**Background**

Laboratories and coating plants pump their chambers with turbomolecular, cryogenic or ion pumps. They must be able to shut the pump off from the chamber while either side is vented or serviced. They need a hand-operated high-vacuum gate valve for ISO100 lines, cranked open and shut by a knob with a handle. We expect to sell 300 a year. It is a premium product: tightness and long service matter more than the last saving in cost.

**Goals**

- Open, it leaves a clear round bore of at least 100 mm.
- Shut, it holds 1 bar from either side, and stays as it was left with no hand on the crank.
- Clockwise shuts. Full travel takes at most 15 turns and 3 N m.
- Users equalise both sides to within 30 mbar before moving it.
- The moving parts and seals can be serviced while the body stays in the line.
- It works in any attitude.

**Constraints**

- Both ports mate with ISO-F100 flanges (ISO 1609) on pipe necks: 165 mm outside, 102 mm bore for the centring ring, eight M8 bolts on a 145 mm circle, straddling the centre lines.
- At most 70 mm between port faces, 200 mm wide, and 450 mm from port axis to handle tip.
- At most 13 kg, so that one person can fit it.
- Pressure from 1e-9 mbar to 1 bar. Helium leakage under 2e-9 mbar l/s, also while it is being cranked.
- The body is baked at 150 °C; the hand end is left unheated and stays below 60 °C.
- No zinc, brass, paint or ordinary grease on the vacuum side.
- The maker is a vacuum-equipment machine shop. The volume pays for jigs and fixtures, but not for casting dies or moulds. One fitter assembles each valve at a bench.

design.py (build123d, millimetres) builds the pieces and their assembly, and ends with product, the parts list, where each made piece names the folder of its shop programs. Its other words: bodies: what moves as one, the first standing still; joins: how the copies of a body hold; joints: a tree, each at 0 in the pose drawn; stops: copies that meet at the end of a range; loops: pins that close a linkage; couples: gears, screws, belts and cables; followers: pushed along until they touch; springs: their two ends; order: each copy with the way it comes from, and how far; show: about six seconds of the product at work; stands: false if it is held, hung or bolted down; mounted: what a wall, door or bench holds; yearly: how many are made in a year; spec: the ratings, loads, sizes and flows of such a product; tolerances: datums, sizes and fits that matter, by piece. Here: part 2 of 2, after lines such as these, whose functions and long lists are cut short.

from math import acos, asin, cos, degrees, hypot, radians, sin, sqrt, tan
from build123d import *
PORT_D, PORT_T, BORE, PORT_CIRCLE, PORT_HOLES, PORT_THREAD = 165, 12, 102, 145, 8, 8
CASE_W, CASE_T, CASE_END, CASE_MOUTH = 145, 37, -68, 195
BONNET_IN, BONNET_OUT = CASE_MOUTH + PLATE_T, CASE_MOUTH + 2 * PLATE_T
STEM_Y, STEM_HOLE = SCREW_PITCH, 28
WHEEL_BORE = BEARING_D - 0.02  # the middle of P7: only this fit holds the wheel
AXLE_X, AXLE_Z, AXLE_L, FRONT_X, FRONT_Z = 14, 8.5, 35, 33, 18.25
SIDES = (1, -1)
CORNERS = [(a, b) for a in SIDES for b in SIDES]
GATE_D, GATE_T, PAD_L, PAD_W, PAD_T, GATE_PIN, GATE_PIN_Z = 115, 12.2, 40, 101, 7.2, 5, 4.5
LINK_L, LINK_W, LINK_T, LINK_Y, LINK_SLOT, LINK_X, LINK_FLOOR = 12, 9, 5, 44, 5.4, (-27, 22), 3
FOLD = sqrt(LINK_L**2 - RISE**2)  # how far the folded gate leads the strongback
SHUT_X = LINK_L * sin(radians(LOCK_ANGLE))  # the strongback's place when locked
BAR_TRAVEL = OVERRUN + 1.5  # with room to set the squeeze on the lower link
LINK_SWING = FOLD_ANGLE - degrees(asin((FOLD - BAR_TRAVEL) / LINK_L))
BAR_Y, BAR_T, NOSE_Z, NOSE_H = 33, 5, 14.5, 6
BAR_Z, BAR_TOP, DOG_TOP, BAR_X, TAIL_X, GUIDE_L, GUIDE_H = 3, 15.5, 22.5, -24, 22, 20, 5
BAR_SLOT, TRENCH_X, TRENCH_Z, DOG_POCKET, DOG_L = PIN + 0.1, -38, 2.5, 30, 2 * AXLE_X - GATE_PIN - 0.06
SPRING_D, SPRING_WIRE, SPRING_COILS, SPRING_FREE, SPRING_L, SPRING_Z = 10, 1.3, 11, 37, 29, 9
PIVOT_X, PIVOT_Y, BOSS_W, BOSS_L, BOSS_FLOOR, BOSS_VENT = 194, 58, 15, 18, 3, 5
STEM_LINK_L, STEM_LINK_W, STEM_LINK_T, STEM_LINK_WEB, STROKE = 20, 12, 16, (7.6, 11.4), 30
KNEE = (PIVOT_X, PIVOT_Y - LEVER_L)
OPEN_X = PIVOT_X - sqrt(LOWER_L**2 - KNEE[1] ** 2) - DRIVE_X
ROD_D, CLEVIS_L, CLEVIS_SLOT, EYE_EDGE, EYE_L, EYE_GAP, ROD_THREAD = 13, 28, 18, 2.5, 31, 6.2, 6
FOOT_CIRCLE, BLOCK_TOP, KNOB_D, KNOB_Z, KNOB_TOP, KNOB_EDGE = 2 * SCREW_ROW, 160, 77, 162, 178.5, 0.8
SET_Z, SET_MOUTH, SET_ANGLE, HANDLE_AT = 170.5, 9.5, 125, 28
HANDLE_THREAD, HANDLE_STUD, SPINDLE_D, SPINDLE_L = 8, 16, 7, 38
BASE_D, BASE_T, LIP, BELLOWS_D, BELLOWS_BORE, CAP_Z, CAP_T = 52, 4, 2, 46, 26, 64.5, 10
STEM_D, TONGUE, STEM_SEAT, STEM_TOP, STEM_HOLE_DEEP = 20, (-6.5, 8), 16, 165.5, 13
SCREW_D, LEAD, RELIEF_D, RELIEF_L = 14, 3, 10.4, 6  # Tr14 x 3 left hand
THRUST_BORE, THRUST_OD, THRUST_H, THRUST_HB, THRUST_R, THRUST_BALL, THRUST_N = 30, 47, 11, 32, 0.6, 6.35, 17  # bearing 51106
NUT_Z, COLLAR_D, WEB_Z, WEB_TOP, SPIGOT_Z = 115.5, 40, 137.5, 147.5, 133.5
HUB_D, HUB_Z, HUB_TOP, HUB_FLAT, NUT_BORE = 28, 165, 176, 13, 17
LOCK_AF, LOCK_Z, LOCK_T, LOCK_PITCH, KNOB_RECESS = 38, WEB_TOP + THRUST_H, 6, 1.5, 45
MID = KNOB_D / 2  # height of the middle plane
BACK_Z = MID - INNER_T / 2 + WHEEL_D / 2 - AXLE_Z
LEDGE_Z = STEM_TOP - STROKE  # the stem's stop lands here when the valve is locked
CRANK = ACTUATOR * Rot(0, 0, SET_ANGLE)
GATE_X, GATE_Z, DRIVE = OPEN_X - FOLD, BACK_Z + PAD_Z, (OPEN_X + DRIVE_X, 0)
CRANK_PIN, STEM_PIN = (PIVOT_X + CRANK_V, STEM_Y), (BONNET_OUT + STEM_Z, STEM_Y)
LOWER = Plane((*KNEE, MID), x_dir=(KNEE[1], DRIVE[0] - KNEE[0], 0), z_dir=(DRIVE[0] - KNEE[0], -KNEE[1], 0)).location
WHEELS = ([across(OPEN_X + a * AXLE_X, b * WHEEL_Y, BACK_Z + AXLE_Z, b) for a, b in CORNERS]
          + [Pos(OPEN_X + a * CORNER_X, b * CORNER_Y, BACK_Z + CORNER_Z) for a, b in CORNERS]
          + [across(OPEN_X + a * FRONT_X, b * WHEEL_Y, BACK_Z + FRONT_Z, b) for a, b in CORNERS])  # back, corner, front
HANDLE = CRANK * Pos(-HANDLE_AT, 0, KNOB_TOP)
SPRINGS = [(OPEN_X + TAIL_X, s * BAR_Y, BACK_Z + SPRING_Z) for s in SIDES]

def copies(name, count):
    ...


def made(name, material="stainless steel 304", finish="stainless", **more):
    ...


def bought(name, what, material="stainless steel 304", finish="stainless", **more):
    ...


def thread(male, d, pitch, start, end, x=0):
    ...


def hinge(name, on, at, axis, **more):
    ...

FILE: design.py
def put(names, way=None, travel=40, **more):
    names = [names] if isinstance(names, str) else names
    return {"put": names, **({} if way is None else {"from": tuple(way), "travel": travel}), **more}


def group(name, *steps):
    return {"group": name, "steps": list(steps)}


def wheel_set(n):
    """Wheel n with its bearing and washer; a front wheel also with its stud."""
    way = WHEELS[n - 1].z_axis.direction
    rest = [put(f"Wheel washer-{n}", -way)] if n <= 8 else [put(f"Wheel washer-{n}", way), put(f"Wheel stud-{n - 8}", -way)]
    return group(f"wheel {n}", put(f"Wheel-{n}"), put([f"Bearing outer ring-{n}", f"Bearing inner ring-{n}"], way), *rest)


OUT, IN, LEFT, RIGHT, UP, DOWN = (1, 0, 0), (-1, 0, 0), (0, 1, 0), (0, -1, 0), (0, 0, 1), (0, 0, -1)
TURNS = 360 * STROKE / LEAD
AXIS = (BONNET_OUT, STEM_Y, MID)
HARD, PH, BLACK, FKM = "stainless steel 440C", "stainless steel 17-4PH", "black anodised", {"material": "rubber FKM", "finish": "brown rubber"}
BEARING = {"what": "stainless ball bearing 606 ZZ C4, 6 x 17 x 6, with vacuum grease", "material": HARD}
THRUST = {"what": "thrust ball bearing 51106, 30 x 47 x 11", "material": "bearing steel 100Cr6", "finish": "ground steel"}
CLIP = {"what": "DIN6799 5", "material": "stainless spring steel 301"}
REVOLVING = {"what": "revolving tapered steel handle, 16 across, with hexagon spindle M8", "material": "steel C45"}
BRONZE = ("bronze CuAl10", "bronze")
THRUST_PARTS = ("shaft washer", "balls", "housing washer")
ACROSS = [(0, b, 0) for _, b in CORNERS]
PIN_SEATS = [(a * AXLE_X, b * (BAR_Y + LINK_Y) / 2, GATE_PIN_Z) for a, b in CORNERS]
DOG_FACES = [(s * DOG_L / 2 - FOLD, (BAR_TOP + DOG_TOP) / 2, BAR_T / 2) for s in SIDES]

product = {
    "name": "Manual high-vacuum gate valve, ISO-F100",
    "yearly": 300,
    "pieces": {
        **made("Case wall"), **made("Case rim"), **made("Port flange"), **made("Post"), **made("Body flange"), **made("Bonnet"),
        **made("Pivot boss"), **made("Lever"), **made("Pivot pin", *BRONZE), **made("Stem link", *BRONZE), **made("Link post", *BRONZE), **made("Knee pin", *BRONZE),
        **made("Link clevis", threads=[thread(False, ROD_THREAD, 1, CLEVIS_L, CLEVIS_SLOT)]),
        **made("Link eye", threads=[thread(True, ROD_THREAD, 1, EYE_L, ROD_D)]),
        **made("Strongback"), **made("Wheel lug"), **made("Wheel stud", set=True), **made("Axle", PH), **made("Corner pin", PH),
        **made("Wheel", PH),  # grows like its bearing, so the seat stays tight in a bake-out
        **made("Gate"), **made("Gate link", *BRONZE), **made("Carriage bar", PH), **made("Gate spring", "stainless spring steel 301"),
        **made("Stem", threads=[thread(True, SCREW_D, LEAD, STEM_TOP, NUT_Z + RELIEF_L)]), **made("Stem stop"),
        **made("Bellows", "stainless steel 316L"),
        **made("Bellows base", "stainless steel 316L"), **made("Bellows cap", "stainless steel 316L"),
        **made("Housing"), **made("Bearing block", "aluminium 6061-T6", BLACK),
        **made("Knob", "aluminium 6061-T6", BLACK, threads=[thread(False, HANDLE_THREAD, 1.25, KNOB_TOP, KNOB_Z, -HANDLE_AT)]),
        **made("Drive nut", "bronze CuSn12", "bronze", threads=[thread(False, SCREW_D, LEAD, NUT_Z, LEDGE_Z), thread(True, THRUST_BORE, LOCK_PITCH, HUB_Z, LOCK_Z - 1)]),
        **made("Lock nut", "brass C360", "brass", threads=[thread(False, THRUST_BORE, LOCK_PITCH, 0, LOCK_T)]),
        **bought("Handle", **REVOLVING, finish="chrome"),
        **bought("Handle spindle", **REVOLVING, finish="brass", threads=[thread(True, HANDLE_THREAD, 1.25, 0, -HANDLE_STUD)]),
        **bought("Bonnet screw", "ISO4762 M6x16"), **bought("Foot screw", "ISO4762 M6x14"), **bought("Through screw", "ISO4762 M6x25"), **bought("Block screw", "ISO4762 M4x12"),
        **bought("Stop screw", "ISO4762 M6x12 with locking patch", threads=[thread(True, 6, 1, 0, -12)]),
        **bought("Knob screw", "ISO4026 M8x20", "steel C45", "blackened steel"),
        **bought("Lock screw", "set screw with brass tip M3 x 4", threads=[thread(True, 3, 0.5, 0, -4)]),
        **bought("Jam nut", "ISO4035 M6"), **bought("Knee clip", **CLIP), **bought("Wheel clip", **CLIP),
        **bought("Dowel", "ISO2338 6x16"), **bought("Link pin", "hardened stainless dowel pin 6 x 16, m6, ISO 8734", HARD),
        **bought("Gate pin", "hardened stainless pull dowel 5 x 20, m6, DIN 7979", HARD),
        **bought("Guide ring", "split PTFE guide ring for a bore of 47.5, 4 x 1.55", "PTFE", "white plastic", flexible=True),
        **bought("Bearing inner ring", **BEARING), **bought("Bearing outer ring", **BEARING),
        **bought("Wheel washer", "shim ring DIN 988 6 x 12 x 1", grams=0.7),
        **bought("Circlip", "shaft circlip DIN 471 16 x 1", "stainless spring steel 301", flexible=True, grams=0.7),
        **bought("Thrust housing washer", **THRUST, grams=25.5), **bought("Thrust balls", **THRUST, grams=17.2), **bought("Thrust shaft washer", **THRUST, grams=26.2),
        **bought("Bonnet O-ring", "O-ring 115 x 3, FKM", **FKM), **bought("Gate O-ring", "O-ring 102 x 3, FKM", **FKM),
        **bought("Base O-ring", "ORING 39x2.5", **FKM), **bought("Stem O-ring", "ORING 13x2", **FKM),
    },
    "bodies": {
        "frame": [],
        "crank": ["Knob-1", "Knob screw-1", "Handle spindle-1", "Drive nut-1", "Lock nut-1", "Lock screw-1", *copies("Thrust shaft washer", 2),
                  *copies("Thrust balls", 2)],
        "handle": ["Handle-1"],
        "stem": ["Stem-1", "Link pin-2", "Stem O-ring-1", "Bellows cap-1", "Guide ring-1", "Circlip-1", "Stem stop-1", "Stop screw-1"],
        "stem link": ["Stem link-1"],
        "lever": ["Lever-1", "Pivot pin-1", "Link pin-1"],
        "lower link": ["Link clevis-1", "Knee pin-1", "Knee clip-1", "Jam nut-1", "Link eye-1"],
        "carriage": ["Strongback-1", "Link post-1", *copies("Wheel lug", 4), *copies("Axle", 4), *copies("Corner pin", 4), *copies("Wheel stud", 4),
                     *copies("Bearing inner ring", 12), *copies("Wheel washer", 12), *copies("Wheel clip", 8), *copies("Gate spring", 2)],
        **{f"bar {n}": [f"Carriage bar-{n}"] for n in (1, 2)},
        **{f"gate link {n}": [f"Gate link-{n}", f"Gate pin-{n}"] for n in range(1, 5)},
        "gate": ["Gate-1", "Gate O-ring-1"],
        **{f"wheel {n}": [f"Wheel-{n}", f"Bearing outer ring-{n}"] for n in range(1, 13)},
    },
    "joins": [
        # The body is stitched outside by TIG and vacuum-brazed with nickel foil, which fills these laps; it is finished afterwards.
        *[[f"Case wall-{n}", other, "braze"] for n in (1, 2) for other in (f"Port flange-{n}", "Case rim-1")],
        *[[name, "Body flange-1", "weld"] for name in (*copies("Case wall", 2), "Case rim-1")],  # fused flush and tight inside the mouth
        *[[a, b, "weld"] for a in copies("Post", 2) for b in copies("Port flange", 2)],
        ["Pivot boss-1", "Bonnet-1", "weld"],  # along its two cheeks only, clear of the foot screw's blind hole
        ["Bellows-1", "Bellows base-1", "weld"],  # micro-plasma, lip to lip; the other end is welded to the cap in the same way
        *[[name, "Strongback-1", "weld"] for name in copies("Wheel lug", 4)],
        *[[name, "Body flange-1", "press"] for name in copies("Dowel", 2)],
        ["Link post-1", "Strongback-1", "press"],
        *[[f"Wheel stud-{n}", f"Wheel lug-{n}", "stake"] for n in range(1, 5)],
        *[[f"Bearing outer ring-{n}", f"Wheel-{n}", "press"] for n in range(1, 13)],
        *[[name, "Drive nut-1", "press"] for name in copies("Thrust shaft washer", 2)],  # j6 seats
        *[[f"Gate pin-{n}", f"Gate link-{n}", "press"] for n in range(1, 5)],
        ["Pivot pin-1", "Lever-1", "press"], ["Link pin-1", "Lever-1", "press"], ["Link pin-2", "Stem-1", "press"],
    ],
    "joints": [
        hinge("crank", "frame", AXIS, IN, range=[0, TURNS]),
        hinge("handle", "crank", tuple(HANDLE.position), OUT),
        {"name": "stem", "type": "slide", "on": "frame", "moves": "stem", "at": AXIS, "axis": IN, "range": [0, STROKE]},
        hinge("stem link", "stem", (*STEM_PIN, MID), UP),
        hinge("lever", "frame", (PIVOT_X, PIVOT_Y, MID), DOWN),
        hinge("lower link", "lever", (*KNEE, MID), UP),
        {"name": "carriage", "type": "slide", "on": "frame", "moves": "carriage", "at": (OPEN_X, 0, MID), "axis": IN, "range": [0, OPEN_X - SHUT_X]},
        *[{"name": f"bar {n}", "type": "slide", "on": "carriage", "moves": f"bar {n}", "at": (OPEN_X, s * BAR_Y, BACK_Z + AXLE_Z), "axis": OUT, "range": [0, BAR_TRAVEL]} for n, s in enumerate(SIDES, 1)],
        *[hinge(f"gate link {n}", "carriage", (OPEN_X + a * AXLE_X, b * LINK_Y, BACK_Z + AXLE_Z), LEFT, range=[0, LINK_SWING]) for n, (a, b) in enumerate(CORNERS, 1)],
        hinge("gate", "gate link 1", (GATE_X + AXLE_X, LINK_Y, GATE_Z + GATE_PIN_Z), LEFT, range=[-LINK_SWING, 0]),
        *[hinge(f"wheel {n}", "carriage", tuple(at.position), tuple(at.z_axis.direction)) for n, at in enumerate(WHEELS, 1)],
    ],
    "couples": [{"follows": "stem", "drive": "crank", "ratio": LEAD / 360, "between": ["Stem-1", "Drive nut-1"], "left": True}],
    "loops": [
        {"between": ["stem link", "lever"], "at": (*CRANK_PIN, MID), "axis": UP},
        {"between": ["lower link", "carriage"], "at": (*DRIVE, MID), "axis": UP},
    ],
    "followers": [  # the bars stop at the rim, and their dogs hold the gate pins back while the links stand up
        *[{"joint": f"bar {n}", "between": [f"Carriage bar-{n}", "Case rim-1"], "toward": -1} for n in (1, 2)],
        *[{"joint": f"gate link {n}", "between": [f"Gate pin-{n}", f"Carriage bar-{2 - n % 2}"], "toward": -a} for n, (a, _) in enumerate(CORNERS, 1)],
        {"joint": "gate", "between": ["Gate-1", "Gate link-3"], "toward": -1},  # the gate is pinned to all four links, a parallelogram
    ],
    "stops": [{"joint": "crank", "at": 0, "between": ["Stem-1", "Drive nut-1"]}, {"joint": "crank", "at": TURNS, "between": ["Stem stop-1", "Drive nut-1"]}],
    "springs": [
        {"copy": "Bellows-1", "from": ["frame", (BONNET_OUT + BASE_T + LIP, STEM_Y, MID)], "to": ["stem", (BONNET_OUT + CAP_Z, STEM_Y, MID)]},
        *[{"copy": f"Gate spring-{n}", "from": [f"bar {n}", (x, y, z)], "to": ["carriage", (x + SPRING_L, y, z)]} for n, (x, y, z) in enumerate(SPRINGS, 1)],
    ],
    "order": [
        put("Case wall-2"), put("Port flange-2", DOWN), put("Case rim-1", UP),
        group("seat side", put("Case wall-1"), put("Port flange-1", UP)), put("@seat side", UP),
        put("Post-1", LEFT), put("Post-2", RIGHT), put("Body flange-1", OUT), put(copies("Dowel", 2), OUT),
        group(
            "works",
            put("Bonnet-1"), put("Pivot boss-1", IN),
            group("lever", put("Stem link-1"), put("Lever-1", IN), put("Stem-1", OUT), put(copies("Link pin", 2), UP), put("Stem O-ring-1", OUT, 105)),
            put("@lever", IN, 205), put("Pivot pin-1", UP), put("Base O-ring-1", OUT, 185),
            group("bellows", put("Bellows base-1"), put("Bellows-1", OUT), put("Bellows cap-1", OUT), put("Guide ring-1", OUT)),
            put("@bellows", OUT, 185), put("Circlip-1", OUT, 105),
            put("Housing-1", OUT, 205), *[put(f"Foot screw-{n}", path=[(15, 0, 0), (0, s * FOOT_CIRCLE, 0)]) for n, s in enumerate(SIDES, 1)],
            group("block", put("Drive nut-1"), put([f"Thrust {part}-1" for part in THRUST_PARTS], OUT, 60), put("Bearing block-1", OUT, 60),
                  put([f"Thrust {part}-2" for part in THRUST_PARTS], OUT), put("Lock nut-1", OUT), put("Lock screw-1", CRANK.y_axis.direction)),
            put("@block", OUT, 60), put(copies("Block screw", 4), OUT), put("Stem stop-1", OUT), put("Stop screw-1", OUT),
            put("Knob-1", OUT), put("Knob screw-1", CRANK.x_axis.direction), put(["Handle spindle-1", "Handle-1"], OUT),
            group(
                "carriage",
                put("Strongback-1"), put(copies("Wheel lug", 4), UP), *[wheel_set(n) for n in range(1, 13)],
                *[put(f"@wheel {n}", way) for n, way in enumerate(ACROSS, 5)], put(copies("Corner pin", 4), UP),
                *[put(f"Wheel clip-{n}", (a, 0, 0), 20) for n, (a, _) in enumerate(CORNERS, 5)],
                *[put(f"@wheel {n}", path=[-3.5 * Vector(way), (0, 0, 30)]) for n, way in enumerate(ACROSS, 9)],
                group("lower link", put("Link eye-1"), put("Jam nut-1", -LOWER.z_axis.direction), put("Link clevis-1", -LOWER.z_axis.direction)),
                put("@lower link", UP), put("Link post-1", UP),
                *[group(f"bar {n}", put(f"Carriage bar-{n}"), put(f"Gate spring-{n}", OUT)) for n in (1, 2)], put("@bar 1", UP), put("@bar 2", UP),
                group("gate", put("Gate-1"), put(copies("Gate link", 4), DOWN), *[put(f"Gate pin-{n}", way) for n, way in enumerate(ACROSS, 1)], put("Gate O-ring-1", UP)),
                put("@gate", UP), *[put(f"@wheel {n}", DOWN) for n in range(1, 5)], *[put(f"Axle-{n}", way) for n, way in enumerate(ACROSS, 1)],
                put(copies("Wheel clip", 4), DOWN, 20)),
            put("Bonnet O-ring-1", IN), put("@carriage", IN), put("Knee pin-1", UP), put("Knee clip-1", IN, 12)),
        put("@works", OUT, 180), put(copies("Bonnet screw", 10), OUT, 18),
        *[put(f"Through screw-{n}", path=[(26, 0, 0), (0, 0, 30 * s)]) for n, s in enumerate(SIDES, 1)],  # under the cone
    ],
    "show": [{"move": {"crank": TURNS}, "seconds": 3.5, "steady": True}, {"move": {"crank": 0}, "seconds": 3, "steady": True}],
    "tolerances": {
        "Wheel": {"features": [{"at": (WHEEL_BORE / 2, 0, 0), "size": "JS7"}]},
        # Each dog slides between two gate pins.
        "Gate": {"datums": [(0, 0, GATE_T), PIN_SEATS[0]], "features": [{"at": at, "position": 0.04} for at in PIN_SEATS]},
        "Carriage bar": {"datums": DOG_FACES[:1], "features": [{"at": DOG_FACES[1], "place": 0.02}]},
    },
    "stands": False,
    "mounted": copies("Port flange", 2),
    "spec": {
        "mates": [["Port flange-1", "ISO-F100 flange", (0, 0, MID + CASE_T / 2 + PORT_T), UP], ["Port flange-2", "ISO-F100 flange", (0, 0, MID - CASE_T / 2 - PORT_T), DOWN]],
        "vacuum": [*copies("Case wall", 2), *copies("Port flange", 2), "Case rim-1", "Body flange-1", "Bonnet-1", "Bellows base-1", "Bellows-1", "Bellows cap-1", "Stem-1", "Gate-1"],
        "mbar": 1e-9, "bake_c": 150, "bar": 1, "grams": 12400,
        "work": [{"drive": "crank", "by": "hand", "out": "carriage", "travel": 113, "newtons": 420}],
        "loads": [{"joint": "crank", "newton_metres": 3}, {"in": "Case wall-1", "bar": 1}],  # the bar is the air outside
        "flows": [{"of": "air", "bar": 1, "in": (0, 0, MID + CASE_T / 2 + 6), "out": (0, 0, MID - CASE_T / 2 - 6), "open": {"crank": 0}, "shut": {"crank": TURNS}, "bore": 100}],
    },
}
